# Two-wheeled robot kit for programming lessons

**Who and why**
- Schools teaching programming to pupils from about eight years old.
- Pupils send a program from an app over Wi-Fi and watch a small robot drive it. The construction stays open, so they can see how it works.

**What it must do**
- Drive on two wheels and turn on the spot inside a 135 mm circle.
- Keep at least 0.15 m/s on the level until the battery is flat.
- Climb 5° ramps and cross 2 mm floor strips.
- Report each wheel's true angle to 1°, from the moment it is switched on.
- Measure the distance to an obstacle ahead.
- Stop at one press of a button, whatever the program is doing.

**Limits**
- Height: 85 mm at most. Mass: 180 g at most.
- Withstand a 20 N press of the hand anywhere on top.
- Indoors, dry, on classroom floors and tables.

**Power and connections**
- One 3.7 V rechargeable lithium cell. It lasts a one-hour lesson and is full again by next morning.
- Charges at 5 V from USB-C, or from the classroom dock: five contacts at 2 mm pitch (ground, sense, 5 V, data, ground) at the robot's front.
- Can be programmed while charging.
- Pupils can disconnect motors and battery with a screwdriver.
- Spare holes at 2.54 mm pitch for pupils' own sensors.

**Making it**
- 1,000 a year.
- The maker is a small electronics workshop that assembles by hand.
- There is room for three dedicated moulds at most.
- No sensor may need setting by hand on each robot.

The designer's answer:

## What the classroom asks of the wheels

I take 150 g as the working mass, or 1.5 N.

- **5° ramp:** 1.5 N × sin 5° × 30 mm / 2 = 0.002 N·m at each 60 mm wheel.
- **2 mm strip:** the lever is √(30² − 28²) = 10.8 mm, so 1.5 N × 10.8 mm / 2 = 0.008 N·m a wheel. This sets the gearing.
- **Hand on top:** at worst nearly all of the 20 N lands on one wheel, so each drive is sized for 20 N.

## Choosing the layout

| Question | Option | Outcome |
|---|---|---|
| Chassis | Moulded plate with wiring | Takes a fourth mould, and the sensor wires must cross it |
| | **Round circuit board** | Structure and wiring in one |
| Wheels | Outside the chassis | At the 135 mm limit their outer corners are 60.5 mm out, with no chassis beyond to hold a sensor |
| | **In slots** | The chassis continues outside each wheel |
| Wheel angle | Counter on the motor's rotor | Loses its zero at switch-off and misses the play in the gears |
| | **Absolute sensor on the wheel's axis** | Reads the wheel itself |
| Third support | Ball front and rear | Four points: a driven wheel can lift on a strip |
| | **One ball, and a raised skid behind** | Three points on the floor |
| Gearing | 50:1 | About 0.0065 N·m running, too little for the strip |
| | 150:1 | 0.13 m/s on a flat cell, too slow |
| | **100:1** | Meets both |

The wheel diameter follows from the stack beneath the axle. The motor is 10 mm high and lies on the deck, so the deck is 25 mm above the floor. Below it come 1.6 mm of board and 13.2 mm of battery tray, which leaves 10.2 mm of clearance. A 40 mm wheel would leave 0.2 mm.

The two motors lie end to end with their faces 58 mm apart. With 7.5 mm from each face to the wheel's middle, the track is 73 mm. The disc is 120 mm across.

## Driving each wheel

An N20 gear motor rated 120 rpm at 6 V turns at 74 rpm on 3.7 V, or 0.23 m/s. At the wheel it stalls at 0.052 N·m, and I allow a quarter of that, 0.013 N·m, for running. The strip needs 0.008. Two stalled motors would push with 2 × 0.052 / 0.03 = 3.5 N, more than twice the robot's weight, so on a clear floor the tyres slip first.

The wheel overhangs the gearbox's front bush. Under 20 N the shaft sees 20 × 6.3 mm / 2.0 mm³ = 63 MPa where its flat begins, which steel carries. The motor levers against its bracket's roof with 20 × 31.5 / 24 = 26 N. The bracket therefore covers the whole gearbox and is held down by two M2 screws.

## Reading the wheel's angle

A 4 × 2 mm magnet sits on the wheel's axis, carried by an aluminium disc. Facing it is an upright sensor board. Motor and sensor board both stand on the deck, so their heights agree. The bracket's pegs and the board's tab locate them fore and aft, each with 0.05 mm of play either way, so these plays alone can put magnet and sensor 0.1 mm apart. The tolerances of routing, moulding and sensor placement come on top.

The magnet's face is 3.6 mm from the board, which leaves about 2.6 mm to a 1 mm thick sensor. I estimate 40 mT there.

Four bent wires carry supply, ground, clock and data down to the chassis. Their feet are 1.35 mm apart and bare, so a ring and drop of epoxy insulate and steady them.

## Keeping the nose down

The cell hangs 12 mm ahead of the axle. I estimate the centre of mass at 3.7 mm ahead and 30 mm up. The ball, 34.5 mm ahead, then carries 3.7 / 34.5, about a ninth of the weight.

A start harder than 9.81 × 3.7 / 30 = 1.2 m/s² rocks the robot back. The skid, 6 mm off the floor and 42 mm behind the axle, catches it at about 8°. Without it the robot would fall back more than 20°, on to the chassis rim.

## Power, stop and wires

- **Stop:** the button toggles a hardware power switch that the program can't override.
- **Charging:** 5 V runs the robot while the cell charges at 0.26 A.
- **Leads:** motor and battery leads end in screw terminals. A cable tie takes the pull off the motors' solder tabs.
- **Plugs:** the encoder harnesses have four ways and the dock's has five, so 5 V can't be plugged into a 3.3 V sensor.
- **Posts:** an encoder plug stands 16.2 mm above the deck and needs about 9 mm of lift to come off. Posts of 33 mm leave 7.8 mm for its wires; 25 mm posts would leave none. They are ordered to length.
- **Distance sensor:** it hangs under the controller and looks forward between the posts.

## Pieces and how they are made

| Piece | Material | Process | What it asks of the shape |
|---|---|---|---|
| Chassis, controller, encoder and range boards | FR4, 1.6 mm | Etched, routed | Inside corners at cutter radius, or relieved |
| Encoder pins | Brass, tinned | Wire bending | 0.9 mm bend radius |
| Wheel | ABS | Injection moulding | Parted at mid-plane, 1° draft |
| Tyre | Natural rubber | Compression moulding | Must stretch off its core |
| Motor bracket | ABS | Injection moulding | Open underneath |
| Hub disc | Aluminium 6061-T6 | Turning | Round throughout |
| Battery tray | PA12 | Powder printing | No draft needed |
| Skid | Acetal | Turning | Round throughout |

Wheel, tyre and bracket take the three moulds. Motors, ball caster, magnets, posts, cell, connectors and screws are bought.

## Building and opening it

1. On the bench, fit tyres and hub discs, press the wheels on to their shafts and glue in the magnets.
2. Lower the drives through the slots, set the brackets over them and stand the posts.
3. From below, screw on brackets, posts, tray and skid. Add the caster, whose screws go in from above.
4. Tie the motor leads, drop in the encoder boards, solder their pins and seal the joints.
5. Plug the harnesses into the controller, screw it down, and plug in their free ends.
6. Clamp the motor leads, then the battery's.

For service the free ends come off first. The tray is held by four screws.

## Check against the brief

- **135 mm circle:** met, 120 mm.
- **85 mm height:** met, about 75 mm over the motor leads.
- **180 g:** met, about 150 g by adding up the pieces.
- **0.15 m/s:** met. At the 3.08 V cut-off, 61.6 rpm gives 0.19 m/s unloaded, and level rolling takes little of it.
- **5° ramp:** to be tested. The weight shifts back 30 × tan 5° = 2.6 mm of the 3.7 available, so starts on the ramp must stay under 9.81 × 1.1 / 30 = 0.36 m/s², a limit still to be set in the robot's software.
- **2 mm strip:** to be tested. The torque is there, but the robot will rock on to its skid as the wheels climb.
- **1° wheel angle from switch-on:** to be tested. The 2.6 mm gap is wider than the 2 mm advised for this type of sensor; unless the test clears it, the board must stand 0.6 mm nearer.
- **No setting by hand:** not shown yet. Shoulders, tabs and pegs place the sensors, but their tolerances must be added up, and something must fix the magnet's poles to the wheel or store each zero automatically.
- **Distance ahead:** sensor fitted; its reading is to be tested.
- **Stop button:** met, in hardware.
- **20 N press:** to be tested. The bought gearbox's bush is unproven.
- **One-hour lesson:** to be tested. With both motors stalled I estimate 0.65 A, and 0.8 Ah / 0.65 A = 1.2 h.
- **Full by morning:** met, 0.8 / 0.26 = 3.1 h plus the final taper.
- **3.7 V cell, USB-C, programming on charge:** met.
- **Dock:** open. The dock's contacts must reach about 7.5 mm in over the chassis rim; the school has yet to say whether they do.
- **Screwdriver connections, spare holes:** met, with eight spare holes at 2.54 mm.
- **Wi-Fi:** to be tested, as the motor leads pass close to the antenna.
- **Three moulds:** met.
- **Indoors, dry:** met. Only the feet of the encoder pins are sealed, which a dry room allows.

Two more points stay open. The motor bridges have no current trip: a stalled winding takes about 0.2 A until the program or the button stops it, and a resettable fuse covers only shorts and swapped battery leads. That is about 0.8 W of heat in a small motor, so its temperature must be measured, and a trip added if it gets too hot. The open boards also have no protection in a fall, so the buyer must be asked what drop from a table they have to survive.

design.py (build123d, millimetres) builds the pieces and their assembly, and ends with product, the parts list, where each made piece names the folder of its shop programs. Its other words: bodies: what moves as one, the first standing still; joins: how the copies of a body hold; joints: a tree, each at 0 in the pose drawn; couples: gears, screws, belts and cables; rolls: how it runs on the floor; cables: drawn only; order: each copy with the way it comes from, and how far; show: about six seconds of the product at work; slack: loose by nature, but captive; along: threaded on before the wire is fixed; in_place: wound, tied or threaded where it sits; yearly: how many are made in a year; spec: the ratings, loads, sizes and flows of such a product; drives: what moves each axis; unit: two parts of one bought reducer or screw. Part 1 of 2:

FILE: design.py
"""Two-wheeled teaching robot: a round circuit board as chassis, two gear motors, and a controller on four posts.

The axle lies along x, the robot's left is +x and its front is -y.
"""
import math

from build123d import *


# ---- Main sizes
BOARD_T = 1.6
WHEEL_D = 60
TRACK = 73
MOTOR_W, MOTOR_H = 12, 10  # section of an N20 gear motor
POST_L, POST_AF, POST_THREAD = 33, 5.5, 8  # not a stock length: ordered to size
POST_X, POST_Y = 24.5, 25
AXLE_Z = WHEEL_D / 2
DECK_Z = AXLE_Z - MOTOR_H / 2  # top of the chassis
BELLY_Z = DECK_Z - BOARD_T
CEILING_Z = DECK_Z + POST_L  # underside of the controller
TOP_Z = CEILING_Z + BOARD_T
M2_HOLE, M3_HOLE = 2.2, 3.2
DRAFT = 1
SLOPE = math.tan(math.radians(DRAFT))

# ---- Chassis board
CHASSIS_D = 120
SLOT_L, SLOT_W, SLOT_X = 64, 11.5, 37.25
ROUTER_R = 0.5  # the slots' corners
CASTER_Y, CASTER_PITCH = -34.5, 15
SKID_Y = 42
LEAD_HOLE, LEAD_HOLE_W, LEAD_HOLE_L = (-16.5, 14), 6.5, 11  # passes the thermistor's plug nose first
TIE_X, TIE_Y, TIE_PITCH, TIE_HOLE = -5.5, 27, 6, 3  # the cable tie that relieves the motors' tabs
TIE_W, TIE_T, TIE_HEAD, MOTOR_LEAD_D = 2.5, 1, 4.5, 1.6
DOCK_Y, DOCK_PITCH, DOCK_WAYS = -50.3, 2, 5
SPARE_Y, SPARE_PITCH, SPARE_HOLE = -46.2, 2, 0.8
HEADER_X, HEADER_Y, HEADER_PITCH, HEADER_HOLE = 15.5, 25, 2.54, 1.2
DOCK_SOCKET = (7, 35.5)  # behind the controller, open from above

# ---- Controller board
CONTROLLER_W, CONTROLLER_L, CONTROLLER_R = 57, 58, 3
RADIO_X = -0.5
NOTCH_OFFSET, NOTCH_W, NOTCH_DEPTH = 10.5, 3.8, 6  # one each side of the antenna
TERMINAL_X, TERMINAL_PITCH, TERMINAL_HOLE = 22.2, 5, 1.3
TERMINALS = [(TERMINAL_X, -12.4, -90), (TERMINAL_X, -2.3, -90), (-TERMINAL_X, 14.3, 90)]  # left motor, right motor, cell: x, y, turn
USB_Y = -26.1
BUTTON_AT = (-11, -5.3)
SMALL_BUTTONS = [(25.6, 9.8), (25.6, 17.1)]  # boot, reset
PORT_ROWS = [(21, 14.2), (16.3, 16.9)]  # two rows of spare holes
PORT_PITCH, PORT_HOLE = 2.54, 1
SOCKETS, DOCK_INLET = [(14.5, 4), (-14.5, 4)], (16, -17.5)  # underneath: the left and the right encoder's, and the dock's
RANGE_X, RANGE_Y = -10, -12
SENSE_X, SENSE_Y = 4, -28.7  # mouth of the flat white socket, flush with the front edge

# ---- Wheel and tyre
TYRE_W, TYRE_EDGE_R, SHOULDER_H, SHOULDER_STEP = 8, 0.6, 1.2, 0.3  # the side wall stands a step proud of the shoulder
GROOVES, GROOVE_W, GROOVE_L, GROOVE_DEPTH = 108, 1.1, 5.6, 0.4
SEAM_W, SEAM_H = 0.3, 0.25  # the ridge along the tread's middle, in the grooves
RIM_D, RIM_BORE, RIM_W = 50.6, 47.4, 7.6
BEAD_D, BEAD_W = 55.6, 2.2  # the rib that keeps the tyre on
SPOKES, SPOKE_T, SPOKE_DEPTH = 5, 1.3, 5.6
SPOKE_SPREAD_HUB, SPOKE_SPREAD_RIM = 5.4, 3.4  # between the two ribs of a spoke
HUB_D, HUB_BORE, HUB_WEB, HUB_FACE = 19, 15.6, 1.6, 1.7  # the web lies inboard of the middle plane
DISH_FLAT_D, DISH_D = 21, 42  # between these the spokes fall to the hub's face, clear of the disc
BOSS_D, BOSS_FROM, BOSS_TO = 6.4, -5, 1.4
BORE_PLAY, BORE_RIB_R, BORE_CRUSH = 0.1, 0.3, 0.12  # two crush ribs press the shaft's flat on the bore's
TYRE_STRETCH = 1.1  # the tyre is so much under its seat
LEAD_IN, ROOT_R = 0.3, 0.4
LEFT_POSE = 29

# ---- Hub disc and magnet
DISC_D, DISC_T, DISC_GAP = 19.5, 1.5, 0.5  # it stands so far off the hub
SPIGOT_D, SPIGOT_L = HUB_BORE - 0.1, HUB_FACE + DISC_GAP  # it seats on the hub's web
RECESS_D = 12
MAGNET_D, MAGNET_T = 4, 2  # it gives the angle sensor about 40 mT, of the 20 to 100 that it reads
POCKET_D, POCKET_DEPTH = 4.05, 1

# ---- Encoder board and its pins; the right unit is like the left one
ENCODER_D, ENCODER_X = 20, 46.4  # x of its outer face
ENCODER_SHOULDER = AXLE_Z - DECK_Z  # two shoulders stand on the deck, as the motor does, and set the sensor's height
ENCODER_TAB, TAB_PLAY = 12, 0.05  # the tab between them sets it fore and aft; the play is at each end
ENCODER_PLAY, ENCODER_LUG = 0.1, 3  # at each face, and the lugs that back the tab
PIN_D, PIN_PITCH, PIN_HOLE, PIN_DROP = 0.6, 2, 0.8, 2.8  # the pins enter so far under the axis
PIN_TAIL, PIN_NECK, PIN_JOG, PIN_JOG_ANGLE, PIN_BEND_R = 0.4, 0.8, 1, 45, 0.9
PIN_REACH, PIN_STAGGER, PIN_ANKLE = 4.1, 0.1, 0.7  # to the first pin's knee, and on to each next; the legs turn down so far over the deck
JOINT_AT, FOOT_PITCH, FOOT_TURN = (52.8, -4.3), 1.35, 60  # the legs run together into one round joint; each foot keeps a hole of its own
SEAL_RING_D, SEAL_RING_H, SEAL_DOME_D, SEAL_DOME_H, SEAL_FILM = 6, 0.35, 4.8, 0.5, 0.1  # the epoxy that seals and steadies the feet: a dam, and a drop inside it
ENCODER_SEAT = ENCODER_TAB + 2 * TAB_PLAY  # length of its slot in the chassis

# ---- N20 gear motor, 100.37 : 1
MOTOR_X = 29  # the gearbox's face
GEARBOX_L, CAN_L, CAN_WALL, CAP_T = 9, 15, 0.5, 1.2
PLATE_T, MID_PLATE_Z, MID_PLATE_T = 0.8, -5.5, 0.5
PILLAR_D, PILLAR_AT = 2.2, (4.3, -3.3)
BUSH_D, BUSH_H, FACE_THREADS = 3.9, 0.6, 9
SHAFT_D, SHAFT_FLAT, SHAFT_L = 3, 2.5, 9.27
ARBOR_D, ROTOR_SHAFT_D, RUN_PLAY = 0.7, 1, 0.05
GEAR_CENTRES, GEAR_WAY = 3.6, 36  # the lay shaft: how far from the axis, and at what angle
STAGES = [(12, 35), (11, 37), (13, 35), (10, 38)]  # pinion and gear, from the rotor on
STAGE_Z = [(-8, -7), (-6.6, -5.7), (-4.8, -3.8), (-3.2, -1)]
ARMATURE_D, ARMATURE_Z, COMMUTATOR_D = 7.8, (-19.5, -11.5), 1.8
TAB_PITCH, TAB_W, TAB_T, TAB_L = 7, 1.5, 0.3, 1.5
RECESS_DEPTH = MOTOR_X + SHAFT_L - TRACK / 2  # the shaft's end stops on the hub disc
RIGHT_POSE = LEFT_POSE + 2 * 360 / STAGES[-1][1]

# ---- Motor bracket
BRACKET_X, BRACKET_L, BRACKET_WALL, BRACKET_PLAY = 24, 13.4, 1.3, 0.1
BRACKET_LEAN = 3  # of its open ends, where the mould's halves shut on each other
RIB_Y, RIB_R, RIB_CRUSH = 4.8, 0.5, 0.2  # crush ribs take the play out of the gearbox's room in all three directions
EAR_PITCH, EAR_D, EAR_T = 19.2, 8.2, 2.4
COLLAR_D, COLLAR_H, NUT_SEAT = 6.8, 4.6, 2
M2_NUT_AF, M2_NUT_T, NUT_CRUSH = 4, 1.6, 0.12  # three ribs keep each nut in its pocket
PEG_PITCH, PEG_HOLE, PEG_PLAY, PEG_L = 25.4, 1.6, 0.1, 1.4  # two pegs square the bracket on the chassis

# ---- Cell and its tray
CELL_L, CELL_W, CELL_T, CELL_BOARD, CELL_Y = 37, 25, 10, 3, -12  # close behind the caster, so that its weight keeps the nose down
CELL_PLAY, PAD_L, PAD_W, PAD_T = 0.5, 30, 20, 2  # the foam pad as fitted: it is 3 thick when free
TRAY_WALL, TRAY_FLANGE, TRAY_SILL, TRAY_NOTCH = 1.2, 1.6, 1.6, 3.6
LEAD_X = (CELL_BOARD - CELL_L) / 2
TRAY_DEPTH = CELL_T + PAD_T
TRAY_SCREW_X, TRAY_SCREW_Y, TRAY_EDGE = 9, 11.5, 4
SOLDER_NUT_D, SOLDER_NUT_H, SOLDER_NUT_PILOT_D, SOLDER_NUT_PILOT_L, SOLDER_NUT_HOLE = 4.35, 2.5, 2.8, 1.4, 3

# ---- Ball caster and skid
BALL_D, BALL_PLAY, CASTER_H = 12, 0.1, 15  # a stock mini ball caster, 15 high, with two holes 15 apart
CASTER_EAR_D, CASTER_EAR_T, CASTER_HOLE = 6, 6, 2.3  # thread-forming screws of 2.9 bite in its ears
CASTER_CUP_D, CASTER_CUP_H, CASTER_SLIT = 14.5, 12, 5
SPACER_D, SPACER_L = 8.4, BELLY_Z - CASTER_H  # two bosses on the tray's tongue bring it down to the floor
SPACER_RIM, SPACER_PLAY = 1.2, 0.2  # their rims locate its ears
SKID_D, SKID_EDGE_R, SKID_BORE, SKID_FLOOR = 8, 1.2, 4.5, 2.4
SKID_GAP = 6  # the ball can rise 4.6, or meet a ramp of 7.6 degrees, before the skid lands
SKID_L = BELLY_Z - SKID_GAP

# ---- Range board
RANGE_W, RANGE_H, RANGE_PITCH, RANGE_HOLE, RANGE_ROW = 12, 12, 2, 0.8, 2.8  # the row of holes lies so far over its middle
STRIP_H, STRIP_BODY, STRIP_PIN, STRIP_BEND, STRIP_CONTACT = 4.3, 2, 0.5, 1.5, 1.2

# ---- Bought parts on the boards
TERMINAL_L, TERMINAL_W, TERMINAL_H, TERMINAL_STEP, TERMINAL_TOP, TERMINAL_LEDGE = 10, 8.2, 12, 8, 7, 0.15
RADIO_W, RADIO_L, RADIO_T = 18, 25.5, 0.8
SHIELD_W, SHIELD_L, SHIELD_H, SHIELD_Y = 15.8, 17.6, 2.3, -3.2
RADIO_Y = (CONTROLLER_L - RADIO_L) / 2
USB_W, USB_H, USB_L, USB_WALL = 8.94, 3.2, 7.35, 0.3  # USB Type-C receptacle, GCT USB4110
USB_WINGS, USB_WING_W, USB_WING_SPAN = (3.1, -0.8), 1.5, 11.4  # the shell's four tabs lie flat on the board
USB_PEG_X, USB_PEG_Y, USB_PEG_D, USB_PEG_HOLE = 2.89, 2.6, 0.5, 0.65
BUTTON_W, BUTTON_H, BUTTON_CAP_D, BUTTON_CAP_H, BUTTON_COVER, BUTTON_TRAVEL = 6, 3.5, 3.2, 0.8, 0.3, 0.25
SMALL_W, SMALL_L, SMALL_H, SMALL_CAP_D = 3.4, 4.2, 1.4, 2
DOCK_L, DOCK_W, DOCK_H, DOCK_SEAM = 18.5, 4.6, 4, 0.3
HEADER_BASE, HEADER_PIN, PLUG_H = 3.2, 0.64, 13
SOCKET_ENDS, SOCKET_W, SOCKET_H, SOCKET_PITCH = 4.5, 4.25, 4.05, 1.25  # JST GH; its length is the row of ways and the ends
SMALL_PLUG_ENDS, SMALL_PLUG_W, SMALL_PLUG_H, SOCKET_FLOOR = 2.5, 2.8, 5.7, 0.8
SENSE_L, SENSE_W, SENSE_H, SENSE_PITCH, SENSE_LATCH = 12, 7.6, 2, 2, 2  # Pico-Lock pattern, 2.0 pitch, side entry; the latch arms reach so far ahead of its body
SENSE_GRIP_L, SENSE_NOSE_L, SENSE_NOSE_W, SENSE_NOSE_H, SENSE_WIRE_D = 8.4, 7.8, 4, 1.4, 1.1  # the plug fills the room between the arms
PLUG_GRIP = 0.04  # a contact or a socket is so much under what it holds

BASE = (Align.CENTER, Align.CENTER, Align.MIN)
HANG = (Align.CENTER, Align.CENTER, Align.MAX)
SIDES = (1, -1)


def row(count, pitch):
    """Evenly spaced places about 0."""
    return [(k - (count - 1) / 2) * pitch for k in range(count)]


POST_PLACES = [(a * POST_X, b * POST_Y) for b in (-1, 1) for a in SIDES]
CASTER_PLACES = [(a * CASTER_PITCH / 2, CASTER_Y) for a in SIDES]
EAR_PLACES = [(a * BRACKET_X, y) for a in SIDES for y in row(2, EAR_PITCH)]
PEG_PLACES = [(a * BRACKET_X, y) for a in SIDES for y in row(2, PEG_PITCH)]
TRAY_PLACES = [(a * TRAY_SCREW_X, TRAY_SCREW_Y) for a in SIDES]
SOLDER_NUT_PLACES = [*TRAY_PLACES, (0, SKID_Y)]
TIE_PLACES = [(TIE_X + x, TIE_Y) for x in row(2, TIE_PITCH)]
SENSE_WAYS = row(4, SENSE_PITCH)[:2]  # the two that are wired
FEET = [(JOINT_AT[0] + u * math.cos(math.radians(FOOT_TURN)), JOINT_AT[1] + u * math.sin(math.radians(FOOT_TURN))) for u in row(4, FOOT_PITCH)]


# ---------------------------------------------------------------- Circuit boards
def chassis_outline():
    with BuildSketch() as outline:
        Circle(CHASSIS_D / 2)
        with BuildSketch(mode=Mode.PRIVATE) as slot:
            with Locations((SLOT_X, 0)):
                Rectangle(SLOT_W, SLOT_L)
                Rectangle(ENCODER_X - SLOT_X, ENCODER_SEAT - 2 * ENCODER_LUG, align=(Align.MIN, Align.CENTER))
            fillet(slot.vertices().filter_by(lambda v: v.X < ENCODER_X - BOARD_T), ROUTER_R)
            with Locations((ENCODER_X - BOARD_T / 2, 0)):
                Rectangle(BOARD_T + 2 * ENCODER_PLAY, ENCODER_SEAT)
                with GridLocations(BOARD_T + 2 * ENCODER_PLAY, ENCODER_SEAT - 2 * ROUTER_R, 2, 2):
                    Circle(ROUTER_R)  # the cutter runs out, so that the tab meets square ends
        add(slot.sketch, mode=Mode.SUBTRACT)
        add(slot.sketch, rotation=180, mode=Mode.SUBTRACT)
        with Locations(LEAD_HOLE):
            RectangleRounded(LEAD_HOLE_W, LEAD_HOLE_L, 1.5, mode=Mode.SUBTRACT)
        with Locations(*TIE_PLACES):
            Circle(TIE_HOLE / 2, mode=Mode.SUBTRACT)
    return outline.sketch


def make_chassis_board():
    with BuildPart() as board:
        extrude(chassis_outline(), BOARD_T)
        with Locations(*POST_PLACES, *CASTER_PLACES):
            Hole(M3_HOLE / 2)
        with Locations(*EAR_PLACES):
            Hole(M2_HOLE / 2)
        with Locations(*PEG_PLACES):
            Hole(PEG_HOLE / 2)
        with Locations(*SOLDER_NUT_PLACES):
            Hole(SOLDER_NUT_HOLE / 2)
        with Locations(*[(a * x, a * y) for a in SIDES for x, y in FEET]):
            Hole(PIN_HOLE / 2)
        with Locations(*[(a * HEADER_X, HEADER_Y + y) for a in SIDES for y in row(4, HEADER_PITCH)]):
            Hole(HEADER_HOLE / 2)
        with Locations(*[(x, SPARE_Y) for x in row(4, SPARE_PITCH)]):
            Hole(SPARE_HOLE / 2)
    return board.part


def controller_outline():
    with BuildSketch() as outline:
        RectangleRounded(CONTROLLER_W, CONTROLLER_L, CONTROLLER_R)
        with Locations(*[(RADIO_X + a * NOTCH_OFFSET, CONTROLLER_L / 2) for a in SIDES]):
            SlotOverall(2 * NOTCH_DEPTH, NOTCH_W, rotation=90, mode=Mode.SUBTRACT)
    return outline.sketch


def make_controller_board():
    with BuildPart() as board:
        extrude(controller_outline(), BOARD_T)
        with Locations(*POST_PLACES):
            Hole(M3_HOLE / 2)
        with Locations(*[(x, y + pin) for x, y, _ in TERMINALS for pin in row(2, TERMINAL_PITCH)]):
            Hole(TERMINAL_HOLE / 2)
        with Locations(*[(x, y + pin) for x, y in PORT_ROWS for pin in row(4, PORT_PITCH)]):
            Hole(PORT_HOLE / 2)
        with Locations(*[(a * USB_PEG_X, USB_Y + USB_PEG_Y) for a in SIDES]):
            Hole(USB_PEG_HOLE / 2)
    return board.part


def encoder_outline():
    """A disc, cut back below the deck to a tab between two shoulders."""
    relief = ROUTER_R * math.sqrt(0.5)
    with BuildSketch() as outline:
        Circle(ENCODER_D / 2)
        with Locations(*[(a * (ENCODER_TAB + ENCODER_D) / 2, -ENCODER_SHOULDER) for a in SIDES]):
            Rectangle(ENCODER_D, ENCODER_D, align=(Align.CENTER, Align.MAX), mode=Mode.SUBTRACT)
        with Locations(*[(a * (ENCODER_TAB / 2 + relief), -ENCODER_SHOULDER - relief) for a in SIDES]):
            Circle(ROUTER_R + 0.05, mode=Mode.SUBTRACT)  # the cutter clears the corner
    return outline.sketch


def make_encoder_board():
    """The angle sensor sits in the middle of the top face, which looks at the magnet."""
    with BuildPart() as board:
        extrude(encoder_outline(), BOARD_T)
        with Locations(*[(x, -PIN_DROP) for x in row(4, PIN_PITCH)]):
            Hole(PIN_HOLE / 2)
    return board.part


def range_outline():
    with BuildSketch() as outline:
        RectangleRounded(RANGE_W, RANGE_H, 1)
    return outline.sketch


def make_range_board():
    with BuildPart() as board:
        extrude(range_outline(), BOARD_T)
        with Locations(*[(x, RANGE_ROW) for x in row(4, RANGE_PITCH)]):
            Hole(RANGE_HOLE / 2)
    return board.part


def pin_corners(k):
    """The centre line of the encoder's pin k, counted from the front of the left unit; the origin is where it leaves the board's outer face."""
    jog_run = PIN_JOG / math.tan(math.radians(PIN_JOG_ANGLE))
    x, y, deck = FEET[k][0] - ENCODER_X, FEET[k][1] - row(4, PIN_PITCH)[k], PIN_DROP - ENCODER_SHOULDER
    return [(-BOARD_T - PIN_TAIL, 0, 0), (PIN_NECK, 0, 0), (PIN_NECK + jog_run, 0, -PIN_JOG), (PIN_REACH + k * PIN_STAGGER, 0, -PIN_JOG),
            (x, y, deck + PIN_ANKLE), (x, y, deck - BOARD_T - 2 * PIN_TAIL)]


def encoder_pin(k):
    corners = pin_corners(k)
    with BuildPart() as pin:
        with BuildLine() as path:
            reached = Vector(corners[0])
            for before, corner, after in zip(corners, corners[1:], corners[2:]):
                inward, outward = (Vector(corner) - before).normalized(), (Vector(after) - corner).normalized()
                setback = PIN_BEND_R * math.tan(math.radians(inward.get_angle(outward)) / 2)
                Line(reached, Vector(corner) - inward * setback)
                reached = TangentArc(Vector(corner) - inward * setback, Vector(corner) + outward * setback, tangent=inward) @ 1
            Line(reached, corners[-1])
        with BuildSketch(Plane.YZ.offset(corners[0][0])):
            Circle(PIN_D / 2)
        sweep(path=path.wire())
    return pin.part


def make_clock_pin():
    return encoder_pin(0)


def make_data_pin():
    return encoder_pin(1)


def make_ground_pin():
    return encoder_pin(2)


def make_supply_pin():
    return encoder_pin(3)


def make_joint_seal():
    """It lies on the deck round the four feet: a low dome in a raised ring."""
    pins = [Pos(ENCODER_X - JOINT_AT[0], y - JOINT_AT[1], ENCODER_SHOULDER - PIN_DROP) * encoder_pin(k) for k, y in enumerate(row(4, PIN_PITCH))]
    with BuildPart() as seal:
        with BuildSketch(Plane.XZ):
            with BuildLine():
                Polyline((0, SEAL_DOME_H), (0, 0), (SEAL_RING_D / 2, 0))
                ThreePointArc((SEAL_RING_D / 2, 0), ((SEAL_RING_D + SEAL_DOME_D) / 4, SEAL_RING_H), (SEAL_DOME_D / 2, SEAL_FILM))
                TangentArc((0, SEAL_DOME_H), (SEAL_DOME_D / 2, SEAL_FILM), tangent=(1, 0))
            make_face()
        revolve(axis=Axis.Z)
        add(pins, mode=Mode.SUBTRACT)
    return seal.part


# ---------------------------------------------------------------- Wheel
def bead_profile(face, stretch=0):
    """Radius and z round the rim's seat and its rib, from one face to the other; drafted from the middle plane."""
    seat, tip, half = (RIM_D - stretch) / 2, (BEAD_D - stretch) / 2, BEAD_W / 2
    upper = [(seat - face * SLOPE, face), (seat - half * SLOPE, half), (tip - LEAD_IN, half), (tip, half - LEAD_IN)]
    return upper + [(r, -z) for r, z in reversed(upper)]


def bead_roots(section):
    """The two corners where the rib stands on the rim's seat."""
    return section.vertices().filter_by(lambda v: math.isclose(abs(v.Y), BEAD_W / 2)).sort_by(Axis.X)[:2]


def rib_roots(wheel):
    """The upright edges where the spokes' ribs meet the hub and the rim."""
    return [edge for edge in wheel.edges() if math.isclose(abs((edge @ 1).Z - (edge @ 0).Z), SPOKE_DEPTH / 2, abs_tol=0.01)]


def ribbed_bore():
    """For a 3 mm D shaft."""
    with BuildSketch() as section:
        Circle((SHAFT_D + BORE_PLAY) / 2)
        with Locations((0, SHAFT_FLAT - SHAFT_D / 2)):
            Rectangle(SHAFT_D, SHAFT_D, align=(Align.CENTER, Align.MIN), mode=Mode.SUBTRACT)
        with PolarLocations(SHAFT_D / 2 - BORE_CRUSH + BORE_RIB_R, 2, start_angle=215, angular_range=220):
            Circle(BORE_RIB_R, mode=Mode.SUBTRACT)
    return section.sketch


def spoke_rib(side):
    """One of a spoke's two ribs, from inside the hub's wall into the rim."""
    root = Vector(math.sqrt(((HUB_D + HUB_BORE) / 4) ** 2 - (SPOKE_SPREAD_HUB / 2) ** 2), side * SPOKE_SPREAD_HUB / 2)
    tip = Vector((RIM_D + RIM_BORE) / 4, side * SPOKE_SPREAD_RIM / 2)
    half, deep = SPOKE_T / 2, SPOKE_DEPTH / 2
    edge = half - deep * SLOPE
    with BuildPart() as rib:
        with BuildSketch(Plane(root, x_dir=Vector(0, 0, 1).cross(tip - root), z_dir=tip - root)):
            Polygon((half, 0), (edge, deep), (-edge, deep), (-half, 0), (-edge, -deep), (edge, -deep), align=None)
        extrude(amount=(tip - root).length)
    return rib.part


def make_wheel():
    """The axis is z, the outer side +z."""
    rim, web, deep = RIM_W / 2, HUB_WEB, SPOKE_DEPTH / 2
    bore, hub, seat, boss = RIM_BORE / 2, HUB_D / 2, HUB_BORE / 2, BOSS_D / 2
    ribs = [spoke_rib(side) for side in SIDES]
    d_bore = ribbed_bore()
    with BuildPart() as wheel:
        with BuildSketch(Plane.XZ) as ring:
            Polygon(*bead_profile(rim), (bore + rim * SLOPE, -rim), (bore, 0), (bore + rim * SLOPE, rim), align=None)
            fillet(bead_roots(ring), ROOT_R)
        revolve(axis=Axis.Z)
        with BuildSketch(Plane.XZ) as middle:
            Polygon((0, BOSS_FROM), (boss + BOSS_FROM * SLOPE, BOSS_FROM), (boss, -web), (seat, -web),
                    (seat + rim * SLOPE, -rim), (hub - rim * SLOPE, -rim), (hub, 0), (hub - rim * SLOPE, rim), (seat, rim), (seat, 0),
                    (boss, 0), (boss - BOSS_TO * SLOPE, BOSS_TO), (0, BOSS_TO), align=None)
            fillet(middle.vertices().filter_by(lambda v: v.X < hub - ROOT_R and -web - ROOT_R < v.Y < ROOT_R), ROOT_R)
        revolve(axis=Axis.Z)
        with PolarLocations(0, SPOKES):
            add(ribs)
        fillet(rib_roots(wheel), ROOT_R)
        # the dish in which the disc stands, and the lead-in for its spigot
        with BuildSketch(Plane.XZ):
            Polygon((seat - LEAD_IN, HUB_FACE - 2 * LEAD_IN), (seat + LEAD_IN, HUB_FACE), (DISH_FLAT_D / 2, HUB_FACE), (DISH_D / 2, deep),
                    (DISH_D / 2, TYRE_W), (seat - LEAD_IN, TYRE_W), align=None)
        revolve(axis=Axis.Z, mode=Mode.SUBTRACT)
        extrude(d_bore, TYRE_W, both=True, mode=Mode.SUBTRACT)
        with Locations((0, 0, BOSS_FROM)):
            Cone(SHAFT_D / 2 + LEAD_IN, SHAFT_D / 2 + LEAD_IN - 1, 1, align=BASE, mode=Mode.SUBTRACT)
    return wheel.part


def make_tyre():
    face, tread = TYRE_W / 2, WHEEL_D / 2
    side = [(tread - SHOULDER_H - SHOULDER_STEP, face), (tread - SHOULDER_H, face - SHOULDER_STEP), (tread, face - SHOULDER_STEP)]
    with BuildPart() as tyre:
        with BuildSketch(Plane.XZ) as section:
            Polygon(*bead_profile(face, TYRE_STRETCH), *[(r, -z) for r, z in side], *reversed(side), align=None)
            fillet(section.vertices().group_by(Axis.X)[-1], TYRE_EDGE_R)
            fillet(bead_roots(section), ROOT_R)
        revolve(axis=Axis.Z)
        with PolarLocations(tread, GROOVES):
            Box(2 * GROOVE_DEPTH, GROOVE_W, GROOVE_L, mode=Mode.SUBTRACT)
        with BuildSketch(Plane.XZ):
            with Locations((tread - GROOVE_DEPTH, 0)):
                Rectangle(2 * SEAM_H, SEAM_W)
        revolve(axis=Axis.Z)
    return tyre.part


def make_hub_disc():
    """Bright aluminium with a square rim. Its back lies on z = 0, and the spigot stands on the hub's web."""
    with BuildPart() as disc:
        Cylinder(DISC_D / 2, DISC_T, align=BASE)
        Cylinder(SPIGOT_D / 2, SPIGOT_L, align=HANG)
        chamfer(disc.faces().sort_by(Axis.Z)[0].edges(), LEAD_IN)
        with Locations((0, 0, -SPIGOT_L)):
            Cylinder(RECESS_D / 2, RECESS_DEPTH, align=BASE, mode=Mode.SUBTRACT)
        with Locations((0, 0, DISC_T)):
            Hole(POCKET_D / 2, POCKET_DEPTH)
        chamfer(disc.faces().sort_by(Axis.Z)[-1].inner_wires()[0].edges(), LEAD_IN)
    return disc.part


def make_magnet():
    with BuildPart() as magnet:
        Cylinder(MAGNET_D / 2, MAGNET_T, align=BASE)
        chamfer(magnet.edges().filter_by(GeomType.CIRCLE), 0.15)
    return magnet.part


# ---------------------------------------------------------------- Motor bracket
def bracket_block():
    """The bracket's middle, before the motor's room is cut from it. The motor's axis runs along x."""
    width, height = MOTOR_W + 2 * BRACKET_WALL, MOTOR_H + BRACKET_WALL
    with BuildPart() as block:
        with BuildSketch():
            Rectangle(BRACKET_L, width + 2 * height * SLOPE)
        with BuildSketch(Plane.XY.offset(height)):
            Rectangle(BRACKET_L - 2 * height * math.tan(math.radians(BRACKET_LEAN)), width)
        loft(ruled=True)
        fillet(block.faces().sort_by(Axis.Z)[-1].edges().filter_by(Axis.X), BRACKET_WALL / 2)
    return block.part


def make_motor_bracket():
    block = bracket_block()
    roof, half = MOTOR_H + BRACKET_PLAY, MOTOR_W / 2 + BRACKET_PLAY
    lean = roof * SLOPE / 2
    face = MOTOR_X - BRACKET_X
    front, back = face + BRACKET_PLAY, face - GEARBOX_L
    neck = BUSH_D / 2 + 0.3
    with BuildPart() as bracket:
        with BuildSketch():
            SlotCenterToCenter(EAR_PITCH, EAR_D, rotation=90)
        extrude(amount=EAR_T, taper=DRAFT)
        fillet(bracket.faces().sort_by(Axis.Z)[-1].edges(), 0.6)
        with BuildSketch():
            SlotCenterToCenter(EAR_PITCH, COLLAR_D, rotation=90)
        extrude(amount=COLLAR_H, taper=DRAFT)
        fillet(bracket.faces().sort_by(Axis.Z)[-1].edges(), 0.6)
        add(block)
        # the gearbox's room: its plates stop on the front wall and on the saddle
        with BuildSketch():
            with Locations(((front + back) / 2, 0)):
                Rectangle(front - back + 2 * lean, 2 * (half + lean))
        extrude(amount=roof, taper=DRAFT / 2, mode=Mode.SUBTRACT)
        # the saddle over the can
        with BuildSketch(Plane.YZ.offset(front - 1)):
            with Locations((0, MOTOR_H / 2)):
                Circle(half)
            Polygon((-half - lean, 0), (half + lean, 0), (half, MOTOR_H / 2), (-half, MOTOR_H / 2), align=None)
            Rectangle(2 * MOTOR_W, roof, align=(Align.CENTER, Align.MIN), mode=Mode.INTERSECT)
        extrude(amount=-BRACKET_L, mode=Mode.SUBTRACT)
        # the way for the shaft and its bush
        with BuildSketch(Plane.YZ):
            with Locations((0, MOTOR_H / 2)):
                Circle(neck)
            Polygon((-neck - lean, 0), (neck + lean, 0), (neck, MOTOR_H / 2), (-neck, MOTOR_H / 2), align=None)
        extrude(amount=BRACKET_L, mode=Mode.SUBTRACT)
        with BuildSketch(Plane.YZ.offset(back - lean)):
            with Locations(*[(a * RIB_Y, MOTOR_H - RIB_CRUSH) for a in SIDES]):
                Polygon((0, 0), (0.7, 0.4), (-0.7, 0.4), align=None)
        extrude(amount=front - back + 2 * lean)
        with Locations(*[(x, a * (MOTOR_W / 2 + RIB_R - RIB_CRUSH / 2)) for x in (face - PLATE_T / 2, back + PLATE_T / 2) for a in SIDES],
                       *[(face + RIB_R - RIB_CRUSH, a * RIB_Y) for a in SIDES]):
            Cone(RIB_R - RIB_CRUSH / 2, RIB_R, roof + BRACKET_PLAY, align=BASE)
        with BuildSketch(Plane.XY.offset(NUT_SEAT)):
            with GridLocations(0, EAR_PITCH, 1, 2):
                RegularPolygon(M2_NUT_AF / 2 + 0.05, 6, major_radius=False)
        extrude(amount=COLLAR_H, taper=-DRAFT, mode=Mode.SUBTRACT)
        with Locations(*[(0, y, NUT_SEAT) for y in row(2, EAR_PITCH)]):
            with PolarLocations(M2_NUT_AF / 2 + RIB_R - NUT_CRUSH, 3, start_angle=90):
                Cone(RIB_R, RIB_R - NUT_CRUSH, COLLAR_H - NUT_SEAT - LEAD_IN, align=BASE)
        with GridLocations(0, EAR_PITCH, 1, 2):
            Hole(M2_HOLE / 2)
        with GridLocations(0, PEG_PITCH, 1, 2):
            Cylinder((PEG_HOLE - PEG_PLAY) / 2, PEG_L, align=HANG)
        chamfer(bracket.edges().group_by(Axis.Z)[0], LEAD_IN)
    return bracket.part


# ---------------------------------------------------------------- Caster, skid and battery tray
def make_caster_housing():
    """It hangs from z = 0: a cup, slit into two jaws that keep the ball in, between two ears."""
    with BuildPart() as housing:
        Cylinder(CASTER_CUP_D / 2, CASTER_CUP_H, align=HANG)
        chamfer(housing.faces().sort_by(Axis.Z)[0].edges(), 1)
        with Locations((0, 0, -CASTER_EAR_T)):
            Box(2 * CASTER_CUP_D, CASTER_SLIT, CASTER_H, align=HANG, mode=Mode.SUBTRACT)
        with BuildSketch():
            SlotCenterToCenter(CASTER_PITCH, CASTER_EAR_D)
        extrude(amount=-CASTER_EAR_T)
        with Locations((0, 0, BALL_D / 2 - CASTER_H)):
            Sphere(BALL_D / 2 + BALL_PLAY, mode=Mode.SUBTRACT)
        with GridLocations(CASTER_PITCH, 0, 2, 1):
            Hole(CASTER_HOLE / 2, CASTER_H)
    return housing.part


def make_ball():
    with BuildPart() as ball:
        Sphere(BALL_D / 2)
    return ball.part


def make_skid():
    """It hangs from z = 0; its screw goes in from below."""
    with BuildPart() as skid:
        Cylinder(SKID_D / 2, SKID_L, align=HANG)
        chamfer(skid.faces().sort_by(Axis.Z)[-1].edges(), LEAD_IN)
        fillet(skid.faces().sort_by(Axis.Z)[0].edges(), SKID_EDGE_R)
        with Locations(Plane.XY.offset(-SKID_L).reverse()):
            CounterBoreHole(M2_HOLE / 2, SKID_BORE / 2, SKID_L - SKID_FLOOR)
    return skid.part


def make_battery_tray():
    """The origin lies under the chassis' centre. The front tongue carries the caster, the rear one two screws."""
    with BuildPart() as tray:
        with BuildSketch():
            with Locations((0, CELL_Y)):
                RectangleRounded(CELL_L + 2 * (CELL_PLAY + TRAY_WALL), CELL_W + 2 * (CELL_PLAY + TRAY_WALL), 1 + TRAY_WALL)
        extrude(amount=-TRAY_DEPTH - TRAY_WALL)
        fillet(tray.faces().sort_by(Axis.Z)[0].edges(), TRAY_WALL)
        with BuildSketch():
            with Locations((0, CASTER_Y - SPACER_D / 2)):
                RectangleRounded(CASTER_PITCH + SPACER_D, CELL_Y - CASTER_Y, SPACER_D / 2, align=(Align.CENTER, Align.MIN))
            with Locations((0, TRAY_SCREW_Y + TRAY_EDGE)):
                RectangleRounded(2 * (TRAY_SCREW_X + TRAY_EDGE), TRAY_SCREW_Y - CELL_Y, TRAY_EDGE, align=(Align.CENTER, Align.MAX))
        extrude(amount=-TRAY_FLANGE)
        with Locations(*CASTER_PLACES):
            Cylinder(SPACER_D / 2, SPACER_L + SPACER_RIM, align=HANG)
        # the seat for the caster's ears
        with BuildSketch(Plane.XY.offset(-SPACER_L)):
            with Locations((0, CASTER_Y)):
                SlotCenterToCenter(CASTER_PITCH, CASTER_EAR_D + 2 * SPACER_PLAY)
                Rectangle(CASTER_PITCH, CASTER_CUP_D)
        extrude(amount=-SPACER_RIM, mode=Mode.SUBTRACT)
        with BuildSketch():
            with Locations((0, CELL_Y)):
                RectangleRounded(CELL_L + 2 * CELL_PLAY, CELL_W + 2 * CELL_PLAY, 1)
        extrude(amount=-TRAY_DEPTH, mode=Mode.SUBTRACT)
        # the way out for the cell's leads
        with Locations((LEAD_X, CELL_Y + CELL_W / 2)):
            Box(TRAY_NOTCH, 4 * TRAY_WALL, TRAY_DEPTH - TRAY_SILL, align=HANG, mode=Mode.SUBTRACT)
        with Locations(*CASTER_PLACES):
            Hole(M3_HOLE / 2)
        with Locations(*TRAY_PLACES):
            Hole(M2_HOLE / 2)
    return tray.part


def make_cell():
    """Its length runs along x, with the protection board at -x."""
    with BuildPart() as cell:
        with Locations((CELL_BOARD / 2, 0)):
            Box(CELL_L - CELL_BOARD, CELL_W, CELL_T, align=BASE)
        fillet(cell.edges().filter_by(Axis.X), 2.4)
        chamfer(cell.faces().sort_by(Axis.X)[-1].edges(), 0.4)
    return cell.part


def make_cell_protection():
    with BuildPart() as protection:
        with Locations((LEAD_X, 0, CELL_T / 2)):
            Box(CELL_BOARD, CELL_W - 1.5, CELL_T * 0.8)
        fillet(protection.edges().filter_by(Axis.Y), 1)
    return protection.part


def make_foam_pad():
    with BuildPart() as pad:
        Box(PAD_L, PAD_W, PAD_T, align=HANG)
    return pad.part


# ---------------------------------------------------------------- Gear motor: the shaft points to +z from the gearbox's face
LAY_SHAFT = (GEAR_CENTRES * math.cos(math.radians(GEAR_WAY)), GEAR_CENTRES * math.sin(math.radians(GEAR_WAY)))
MOTOR_BACK = -GEARBOX_L - CAN_L


def spur(stage, driven, turned=0):
    """The pinion or the gear of a stage, with its teeth set to mesh; involute flanks are drawn as two straights."""
    teeth = STAGES[stage][driven]
    module = 2 * GEAR_CENTRES / sum(STAGES[stage])
    on_lay_shaft = (stage % 2 == 0) == driven
    start = math.radians(GEAR_WAY + 180 * on_lay_shaft + (0 if driven else 180 / teeth) - turned)
    pitch = module * teeth / 2
    flank = [(pitch - 1.25 * module, 0.75 if not driven else 1), (pitch, 0.68), (pitch + module, 0.22)]
    tooth = [(r, -w * module / r) for r, w in flank] + [(r, w * module / r) for r, w in reversed(flank)]
    corners = [(r, start + 2 * math.pi * k / teeth + a) for k in range(teeth) for r, a in tooth]
    with BuildSketch() as outline:
        Polygon(*[(r * math.cos(a), r * math.sin(a)) for r, a in corners], align=None)
    return outline.sketch


def can_section(inset=0):
    with BuildSketch() as section:
        Circle(MOTOR_W / 2 - inset)
        Rectangle(MOTOR_W, MOTOR_H - 2 * inset, mode=Mode.INTERSECT)
    return section.sketch


def make_gearbox_frame():
    with BuildPart() as frame:
        for z, thick in ((-PLATE_T, PLATE_T), (MID_PLATE_Z, MID_PLATE_T), (-GEARBOX_L, PLATE_T)):
            with BuildSketch(Plane.XY.offset(z)):
                RectangleRounded(MOTOR_W, MOTOR_H, 0.5)
            extrude(amount=thick)
        with Locations(PILLAR_AT, (-PILLAR_AT[0], -PILLAR_AT[1])):
            Cylinder(PILLAR_D / 2, GEARBOX_L, align=HANG)
        with Locations(LAY_SHAFT):
            Cylinder(ARBOR_D / 2, GEARBOX_L, align=HANG)
        Cylinder(BUSH_D / 2, BUSH_H, align=BASE)
        Hole((SHAFT_D + RUN_PLAY) / 2)
        with GridLocations(FACE_THREADS, 0, 2, 1):
            Hole(0.8, PLATE_T)  # M1.6
    return frame.part


def gear_cluster(stage):
    """The gear of one stage and the pinion of the next, in one piece."""
    gear, pinion = spur(stage, True), spur(stage + 1, False)
    low, high = STAGE_Z[stage]
    with BuildPart() as cluster:
        extrude(Plane.XY.offset(low) * gear, high - low, dir=(0, 0, 1))
        extrude(Plane.XY.offset(high) * pinion, STAGE_Z[stage + 1][1] - high, dir=(0, 0, 1))
        Hole((ARBOR_D + RUN_PLAY) / 2, GEARBOX_L)
    return cluster.part


def make_first_gear():
    return gear_cluster(0)


def make_second_gear():
    return gear_cluster(1)


def make_third_gear():
    return gear_cluster(2)


def make_output_shaft():
    gear = spur(3, True, LEFT_POSE)
    low, high = STAGE_Z[3]
    with BuildPart() as shaft:
        extrude(Plane.XY.offset(low) * gear, high - low, dir=(0, 0, 1))
        with Locations((0, 0, high)):
            Cylinder(SHAFT_D / 2, SHAFT_L - high, align=BASE)
        chamfer(shaft.faces().sort_by(Axis.Z)[-1].edges(), 0.2)
        with Locations((0, SHAFT_FLAT, 2 * BUSH_H)):
            Box(SHAFT_D, SHAFT_D, SHAFT_L, align=BASE, mode=Mode.SUBTRACT)
        with Locations((0, 0, low)):
            Cylinder(ARBOR_D / 2, low - STAGE_Z[1][0], align=HANG)  # the second gear runs on this stub
    return shaft.part


def make_motor_can():
    outside, inside = can_section(), can_section(CAN_WALL)
    with BuildPart() as can:
        extrude(Plane.XY.offset(-GEARBOX_L) * outside, CAP_T - CAN_L)
        extrude(Plane.XY.offset(-GEARBOX_L - 1) * inside, -CAN_L, mode=Mode.SUBTRACT)
        Hole((ROTOR_SHAFT_D + RUN_PLAY) / 2, -MOTOR_BACK)
        # the dents that keep the magnets in place
        for side in SIDES:
            with BuildSketch(Plane.XZ.offset(side * MOTOR_H / 2)):
                with Locations(*[(x, -GEARBOX_L - CAN_L / 2) for x in row(2, 3.4)]):
                    SlotOverall(5, 0.8, rotation=90)
            extrude(amount=-side * 0.2, mode=Mode.SUBTRACT)
    return can.part


def make_motor_magnet():
    inside = can_section(CAN_WALL)
    with BuildPart() as magnet:
        with BuildSketch(Plane.XY.offset(ARMATURE_Z[0])):
            add(inside)
            Circle(ARMATURE_D / 2 + 0.3, mode=Mode.SUBTRACT)
            with Locations((2.2, 0)):
                Rectangle(MOTOR_W, MOTOR_W, align=(Align.MIN, Align.CENTER), mode=Mode.INTERSECT)
        extrude(amount=ARMATURE_Z[1] - ARMATURE_Z[0])
    return magnet.part


def make_motor_rotor():
    pinion = spur(0, False)
    low, high = ARMATURE_Z
    with BuildPart() as rotor:
        with BuildSketch(Plane.XY.offset(low)):
            Circle(ARMATURE_D / 2)
            with PolarLocations(ARMATURE_D / 2, 3):
                Rectangle(4, 0.9, mode=Mode.SUBTRACT)
        extrude(amount=high - low)
        with Locations((0, 0, (low + high) / 2)):
            with PolarLocations(2, 3, start_angle=60):
                Box(1.8, 2.6, high - low + 2)  # the three windings
        with Locations((0, 0, low)):
            Cylinder(COMMUTATOR_D / 2, low - MOTOR_BACK - CAP_T - 0.1, align=HANG)
        with Locations((0, 0, STAGE_Z[0][1])):
            Cylinder(ROTOR_SHAFT_D / 2, STAGE_Z[0][1] - MOTOR_BACK + 0.8, align=HANG)
        extrude(Plane.XY.offset(STAGE_Z[0][0]) * pinion, STAGE_Z[0][1] - STAGE_Z[0][0], dir=(0, 0, 1))
    return rotor.part


def make_motor_end_cap():
    outside = can_section()
    with BuildPart() as cap:
        extrude(Plane.XY.offset(MOTOR_BACK) * outside, CAP_T)
        with Locations((0, 0, MOTOR_BACK)):
            Cylinder(2.5, 1.2, align=HANG)
            Hole((ROTOR_SHAFT_D + RUN_PLAY) / 2, CAN_L)
            with GridLocations(TAB_PITCH, 0, 2, 1):
                Box(TAB_T, TAB_W, 2 * CAP_T, mode=Mode.SUBTRACT)
    return cap.part


def make_motor_brush():
    """A solder tab, and the leaf that lies on the commutator."""
    with BuildPart() as brush:
        with Locations((TAB_PITCH / 2, 0, MOTOR_BACK - TAB_L)):
            Box(TAB_T, TAB_W, TAB_L + CAP_T + 1.4, align=BASE)
        with BuildSketch(Plane.XY.offset(MOTOR_BACK + CAP_T + 0.4)):
            Polygon((TAB_PITCH / 2, TAB_W / 2 - 0.15), (TAB_PITCH / 2, TAB_W / 2), (2, COMMUTATOR_D / 2 + 0.15), (-0.6, COMMUTATOR_D / 2 + 0.15),
                    (-0.6, COMMUTATOR_D / 2), (2, COMMUTATOR_D / 2), align=None)
        extrude(amount=1)
    return brush.part


# ---------------------------------------------------------------- Bought parts on the boards: each seats on z = 0
CLAMP_W, CLAMP_L, CLAMP_Z, CLAMP_H = 3.4, 6.4, 1.2, 5.6


def make_terminal_block():
    """The wires enter from -y."""
    back, front = TERMINAL_W / 2, -TERMINAL_W / 2
    with BuildPart() as block:
        with BuildSketch(Plane.YZ):
            Polygon((front, 0), (back, 0), (back, TERMINAL_H), (back - TERMINAL_TOP, TERMINAL_H), (front + 0.4, TERMINAL_STEP), (front, TERMINAL_STEP), align=None)
        extrude(amount=TERMINAL_L / 2, both=True)
        # the top is set in from the sides and the back by a ledge
        with BuildSketch(Plane.XY.offset(TERMINAL_STEP)):
            Rectangle(TERMINAL_L, TERMINAL_W)
            with Locations((0, -TERMINAL_LEDGE)):
                Rectangle(TERMINAL_L - 2 * TERMINAL_LEDGE, TERMINAL_W, mode=Mode.SUBTRACT)
        extrude(amount=TERMINAL_H, mode=Mode.SUBTRACT)
        # dovetails and their grooves, by which the blocks line up
        for side, mode, play in ((1, Mode.ADD, 0), (-1, Mode.SUBTRACT, 0.2)):
            with Locations((side * TERMINAL_L / 2, back - 1.7, 0)):
                Box(0.9, 1 + play, TERMINAL_STEP + play, align=BASE, mode=mode)
            with Locations((-side * TERMINAL_L / 2, back - TERMINAL_TOP + 0.8, TERMINAL_H)):
                Box(0.6 + play, 0.9 + play, TERMINAL_H - TERMINAL_STEP + play, align=HANG, mode=mode)
        for x in row(2, TERMINAL_PITCH):
            with Locations((x, 0, TERMINAL_H)):
                Hole(1.9, TERMINAL_H - CLAMP_Z - CLAMP_H)
            with Locations((x, back - 1.2, TERMINAL_H)):
                Box(1.5, 1.3, 2.5, align=HANG, mode=Mode.SUBTRACT)  # test point
            with Locations((x, CLAMP_L / 2, CLAMP_Z)):
                Box(CLAMP_W, TERMINAL_W, CLAMP_H, align=(Align.CENTER, Align.MAX, Align.MIN), mode=Mode.SUBTRACT)
            with Locations((x, 0, CLAMP_Z)):
                Hole(0.5, CLAMP_Z)
    return block.part


def make_terminal_clamp():
    with BuildPart() as clamp:
        with Locations((0, 0, CLAMP_Z)):
            Box(CLAMP_W, CLAMP_L, CLAMP_H, align=BASE)
            Cylinder(0.5, CLAMP_Z + BOARD_T + 1.8, align=HANG)
        with Locations((0, -0.6, CLAMP_Z + 0.5)):
            Box(CLAMP_W - 0.8, CLAMP_L, 2.8, align=BASE, mode=Mode.SUBTRACT)
        with BuildSketch(Plane.YZ):  # the wire guard
            top = CLAMP_Z + CLAMP_H
            Polygon((-CLAMP_L / 2, top), (-TERMINAL_W / 2, top - 0.3), (-TERMINAL_W / 2 + 0.3, top - 2.3), (-CLAMP_L / 2, top - 2.3), align=None)
        extrude(amount=CLAMP_W / 2 - 0.3, both=True)
        with Locations((0, 0, top)):
            Cylinder(1.75, 2.6, align=BASE)  # the screw's head
        with Locations((0, 0, top + 2.6)):
            Box(0.6, 4, 1.6, rotation=(0, 0, 30), mode=Mode.SUBTRACT)
    return clamp.part

def make_radio_board():
    """ESP32-WROOM-32 module; the antenna is at +y."""
    with BuildPart() as board:
        Box(RADIO_W, RADIO_L, RADIO_T, align=BASE)
        with Locations(*[(a * RADIO_W / 2, y - 3) for a in SIDES for y in row(14, 1.27)], *[(x, -RADIO_L / 2) for x in row(10, 1.27)]):
            Hole(0.28)
    return board.part


def make_radio_shield():
    with BuildPart() as shield:
        with BuildSketch(Plane.XY.offset(RADIO_T)):
            with Locations((0, SHIELD_Y)):
                RectangleRounded(SHIELD_W, SHIELD_L, 0.6)
        extrude(amount=SHIELD_H)
        fillet(shield.faces().sort_by(Axis.Z)[-1].edges(), 0.4)
        with Locations((0, SHIELD_Y, RADIO_T)):
            Box(SHIELD_W - 0.6, SHIELD_L - 0.6, SHIELD_H - 0.2, align=BASE, mode=Mode.SUBTRACT)
        with Locations((SHIELD_W / 2 - 1.3, SHIELD_Y + SHIELD_L / 2 - 1.3)):
            Hole(0.3)
    return shield.part


def make_usb_shell():
    """The mouth faces -y."""
    with BuildPart() as shell:
        with BuildSketch(Plane.XZ):
            with Locations((0, USB_H / 2)):
                RectangleRounded(USB_W, USB_H, 1.3)
                RectangleRounded(USB_W - 2 * USB_WALL, USB_H - 2 * USB_WALL, 1.3 - USB_WALL, mode=Mode.SUBTRACT)
        extrude(amount=USB_L / 2, both=True)
        with Locations(*[(a * (USB_W - USB_WALL) / 2, y) for a in SIDES for y in USB_WINGS]):
            Box(USB_WALL, USB_WING_W - 0.4, USB_H / 2, align=BASE)
        with Locations(*[(a * ((USB_W + USB_WING_SPAN) / 4 - USB_WALL / 2), y) for a in SIDES for y in USB_WINGS]):
            Box((USB_WING_SPAN - USB_W) / 2 + USB_WALL, USB_WING_W, USB_WALL, align=BASE)
        with Locations(*[(x, USB_L / 2, USB_H) for x in row(2, 3.4)]):
            Box(1.5, 2.2, 2 * USB_WALL + 0.1, mode=Mode.SUBTRACT)
        with Locations(*[(x, -0.8, USB_H) for x in row(2, 5)]):
            Box(0.6, 0.8, USB_WALL, mode=Mode.SUBTRACT)
        with Locations(*[(a * USB_PEG_X, USB_PEG_Y) for a in SIDES]):
            Hole(USB_PEG_D / 2, USB_H / 2)
    return shell.part


def make_usb_tongue():
    with BuildPart() as tongue:
        with BuildSketch(Plane.XZ.offset(-USB_L / 2)):
            with Locations((0, USB_H / 2)):
                RectangleRounded(USB_W - 2 * USB_WALL, USB_H - 2 * USB_WALL, 1.3 - USB_WALL)
        extrude(amount=1.6)
        with Locations((0, 0.4, USB_H / 2)):
            Box(6.7, USB_L - 1.6, 0.7)
        with Locations(*[(a * USB_PEG_X, USB_PEG_Y, USB_H / 2) for a in SIDES]):
            Cylinder(USB_PEG_D / 2, USB_H / 2 + 0.8, align=HANG)
    return tongue.part


def make_button_base():
    with BuildPart() as base:
        Box(BUTTON_W, BUTTON_W, BUTTON_H - BUTTON_COVER, align=BASE)
        with GridLocations(BUTTON_W - 1, BUTTON_W - 1, 2, 2):
            Box(1, 1, BUTTON_H, align=BASE)
        with Locations((0, 0, BUTTON_H - BUTTON_COVER)):
            Hole(BUTTON_CAP_D / 2 + 0.5, 1 + BUTTON_TRAVEL)
    return base.part


def make_button_cover():
    with BuildPart() as cover:
        with BuildSketch(Plane.XY.offset(BUTTON_H)):
            Rectangle(BUTTON_W, BUTTON_W)
            with GridLocations(BUTTON_W - 1, BUTTON_W - 1, 2, 2):
                Rectangle(1, 1, mode=Mode.SUBTRACT)
            Circle(BUTTON_CAP_D / 2 + 0.05, mode=Mode.SUBTRACT)
        extrude(amount=-BUTTON_COVER)
        with Locations((0, 0, BUTTON_H)):
            with PolarLocations(BUTTON_W / 2 + 0.1, 4):
                Box(0.2, BUTTON_W - 2, 1.2, align=HANG)  # the skirt
        with GridLocations(BUTTON_W - 2.6, BUTTON_W + 0.2, 2, 2):
            Box(0.6, 0.2, BUTTON_H, align=BASE)
        with GridLocations(BUTTON_W - 2.6, BUTTON_W + 1, 2, 2):
            Box(0.6, 1, 0.2, align=BASE)  # the feet
    return cover.part


def make_button_cap():
    with BuildPart() as cap:
        with Locations((0, 0, BUTTON_H - BUTTON_COVER)):
            Cylinder(BUTTON_CAP_D / 2 + 0.4, 1, align=HANG)
            Cylinder(BUTTON_CAP_D / 2, BUTTON_COVER + BUTTON_CAP_H, align=BASE)
        fillet(cap.faces().sort_by(Axis.Z)[-1].edges(), 0.3)
    return cap.part


def make_small_button():
    with BuildPart() as body:
        Box(SMALL_W, SMALL_L, SMALL_H, align=BASE)
        chamfer(body.edges().filter_by(Axis.Z), 0.3)
        Box(1.2, SMALL_L + 1.6, 0.4, align=BASE)
        with Locations((0, 0, SMALL_H)):
            Hole(SMALL_CAP_D / 2, 0.6)
            with GridLocations(SMALL_W - 1, SMALL_L - 1, 2, 2):
                Hole(0.25, 0.2)
    return body.part


def make_small_button_cap():
    with BuildPart() as cap:
        with Locations((0, 0, SMALL_H - 0.6)):
            Cylinder(SMALL_CAP_D / 2, 0.9, align=BASE)
        fillet(cap.faces().sort_by(Axis.Z)[-1].edges(), 0.25)
    return cap.part


def make_dock_connector():
    """Its contacts face -y."""
    with BuildPart() as body:
        with BuildSketch(Plane.XZ):
            with Locations((0, DOCK_H / 2)):
                RectangleRounded(DOCK_L, DOCK_H, 1.2)
        extrude(amount=DOCK_W / 2, both=True)
        chamfer(body.faces().sort_by(Axis.Y)[0].edges(), LEAD_IN)
        with BuildSketch(Plane.XZ.offset(-DOCK_SEAM)):  # the seam between its front and its back
            with Locations((0, DOCK_H / 2)):
                Rectangle(DOCK_L, DOCK_H)
                RectangleRounded(DOCK_L - 0.3, DOCK_H - 0.3, 1.05, mode=Mode.SUBTRACT)
        extrude(amount=0.2, mode=Mode.SUBTRACT)
        with Locations(*[(a * DOCK_L / 2, DOCK_W / 2, DOCK_H) for a in SIDES]):
            Box(2, 3.6, 3, mode=Mode.SUBTRACT)
        with Locations((0, DOCK_W / 2, DOCK_H)):
            Box(DOCK_L - 7, 3, 0.5, mode=Mode.SUBTRACT)
        with Locations((0, -DOCK_W / 2, DOCK_H / 2 + 0.2)):
            Box(DOCK_WAYS * DOCK_PITCH + 1, 1.6, 1.6, mode=Mode.SUBTRACT)
        with Locations(*[(x, -DOCK_W / 2, 0) for x in row(DOCK_WAYS, DOCK_PITCH)]):
            Box(1.1, 2.4, 0.5, align=BASE, mode=Mode.SUBTRACT)
        with Locations(*[(x, 1 - DOCK_W / 2, 0) for x in row(DOCK_WAYS, DOCK_PITCH)]):
            Box(1.1, 0.4, DOCK_H / 2 + 0.8, align=BASE, mode=Mode.SUBTRACT)
    return body.part


def make_dock_contact():
    with BuildPart() as contact:
        with BuildSketch():
            with Locations((0, -DOCK_W / 2 - 0.5)):
                SlotOverall(3.4, 1.1, rotation=90)
        extrude(amount=0.5)
        with Locations((0, 1 - DOCK_W / 2, 0)):
            Box(1.1, 0.4, DOCK_H / 2 + 0.8, align=BASE)
        with BuildSketch(Plane.XZ.offset(DOCK_W / 2 - 0.8)):
            with Locations((0, DOCK_H / 2 + 0.2)):
                Circle(0.5)
        extrude(amount=0.7)
        fillet(contact.faces().filter_by(Plane.XZ).filter_by(lambda f: f.center().Z > 1).sort_by(Axis.Y)[0].edges(), 0.3)
    return contact.part


def make_header():
    """Four pins at 2.54 along x, with the wall that keys the plug."""
    with BuildPart() as header:
        Box(4 * HEADER_PITCH, 5.8, HEADER_BASE, align=BASE)
        with Locations((0, 2.4, 0)):
            Box(3 * HEADER_PITCH, 1, 11.7, align=BASE)
        with Locations(*[(x, 0, -BOARD_T - 1.5) for x in row(4, HEADER_PITCH)]):
            Box(HEADER_PIN, HEADER_PIN, 14, align=BASE)
    return header.part


def make_header_plug():
    with BuildPart() as plug:
        with Locations((0, -0.5, HEADER_BASE)):
            Box(4 * HEADER_PITCH + 0.6, 4.8, PLUG_H, align=BASE)
        with Locations(*[(a * (1.5 * HEADER_PITCH + 0.7), 2.3, HEADER_BASE) for a in SIDES]):
            Box(1, 0.8, 6, align=BASE)  # keying ribs
        with Locations(*[(x, 0, HEADER_BASE) for x in row(4, HEADER_PITCH)]):
            Box(HEADER_PIN - PLUG_GRIP, HEADER_PIN, 8, align=BASE, mode=Mode.SUBTRACT)
        with Locations(*[(x, 0, HEADER_BASE + PLUG_H) for x in row(4, HEADER_PITCH)]):
            Box(1.9, 2.4, 3, align=HANG, mode=Mode.SUBTRACT)
    return plug.part


def small_plug_section(ways, grip=0):
    with BuildSketch() as section:
        Rectangle((ways - 1) * SOCKET_PITCH + SMALL_PLUG_ENDS - grip, SMALL_PLUG_W)
        with Locations((0, SMALL_PLUG_W / 2)):
            Rectangle(2.4, 0.6)  # the key
    return section.sketch


def small_socket(ways):
    """Its ways lie along x, and are entered from above."""
    section = small_plug_section(ways, PLUG_GRIP)
    with BuildPart() as socket:
        Box((ways - 1) * SOCKET_PITCH + SOCKET_ENDS, SOCKET_W, SOCKET_H, align=BASE)
        extrude(Plane.XY.offset(SOCKET_FLOOR) * section, SOCKET_H, mode=Mode.SUBTRACT)
    return socket.part


def small_plug(ways):
    section = small_plug_section(ways)
    with BuildPart() as plug:
        extrude(Plane.XY.offset(SOCKET_FLOOR) * section, SMALL_PLUG_H)
        chamfer(plug.faces().sort_by(Axis.Z)[0].edges(), 0.25)
        with Locations(*[(x, 0, SOCKET_FLOOR + SMALL_PLUG_H) for x in row(ways, SOCKET_PITCH)]):
            Hole(0.5, 2)
    return plug.part


def make_socket():
    return small_socket(4)


def make_socket_plug():
    return small_plug(4)


def make_dock_socket():
    return small_socket(DOCK_WAYS)


def make_dock_plug():
    """It has one way more than the encoders' sockets, so that the dock's 5 V can't be plugged into them."""
    return small_plug(DOCK_WAYS)


def make_sense_socket():
    """It hangs from z = 0, with the tips of its latch arms at y = 0, facing -y."""
    with BuildPart() as socket:
        Box(SENSE_L, SENSE_W, SENSE_H, align=(Align.CENTER, Align.MIN, Align.MAX))
        with Locations((0, 0, -SENSE_H / 2)):
            Box(SENSE_GRIP_L + 0.1, 2 * SENSE_LATCH, SENSE_H, mode=Mode.SUBTRACT)
            Box(SENSE_NOSE_L - PLUG_GRIP, 2 * (SENSE_LATCH + SENSE_NOSE_W), SENSE_NOSE_H, mode=Mode.SUBTRACT)
        with Locations((0, SENSE_LATCH, -SENSE_H)):
            Box(SENSE_PITCH, SENSE_NOSE_W, SENSE_H / 2, align=BASE, mode=Mode.SUBTRACT)  # the keyway
    return socket.part


def make_sense_plug():
    with BuildPart() as plug:
        with Locations((0, 0, -SENSE_H / 2)):
            Box(SENSE_NOSE_L, SENSE_LATCH + SENSE_NOSE_W, SENSE_NOSE_H, align=(Align.CENTER, Align.MIN, Align.CENTER))
            chamfer(plug.faces().sort_by(Axis.Y)[-1].edges(), 0.2)
        with Locations((0, 0, -SENSE_H)):
            Box(SENSE_GRIP_L, SENSE_LATCH, SENSE_H - 0.1, align=(Align.CENTER, Align.MIN, Align.MIN))
            Box(SENSE_PITCH - 0.2, SENSE_LATCH + SENSE_NOSE_W / 2, SENSE_H / 2, align=(Align.CENTER, Align.MIN, Align.MIN))  # the key
        with BuildSketch(Plane.XZ):
            with Locations(*[(x, -SENSE_H / 2) for x in SENSE_WAYS]):
                Circle(SENSE_WIRE_D / 2 + 0.05)
        extrude(amount=-SENSE_LATCH, mode=Mode.SUBTRACT)
    return plug.part


def make_range_socket():
    with BuildPart() as socket:
        Box(4 * RANGE_PITCH + 0.4, 2.4, STRIP_H, align=BASE)
        with GridLocations(RANGE_PITCH, 0, 4, 1):
            Box(STRIP_CONTACT, STRIP_CONTACT, STRIP_H - 0.5, align=BASE, mode=Mode.SUBTRACT)
            Box(STRIP_PIN + 0.2, STRIP_PIN + 0.2, STRIP_H, align=BASE, mode=Mode.SUBTRACT)
    return socket.part
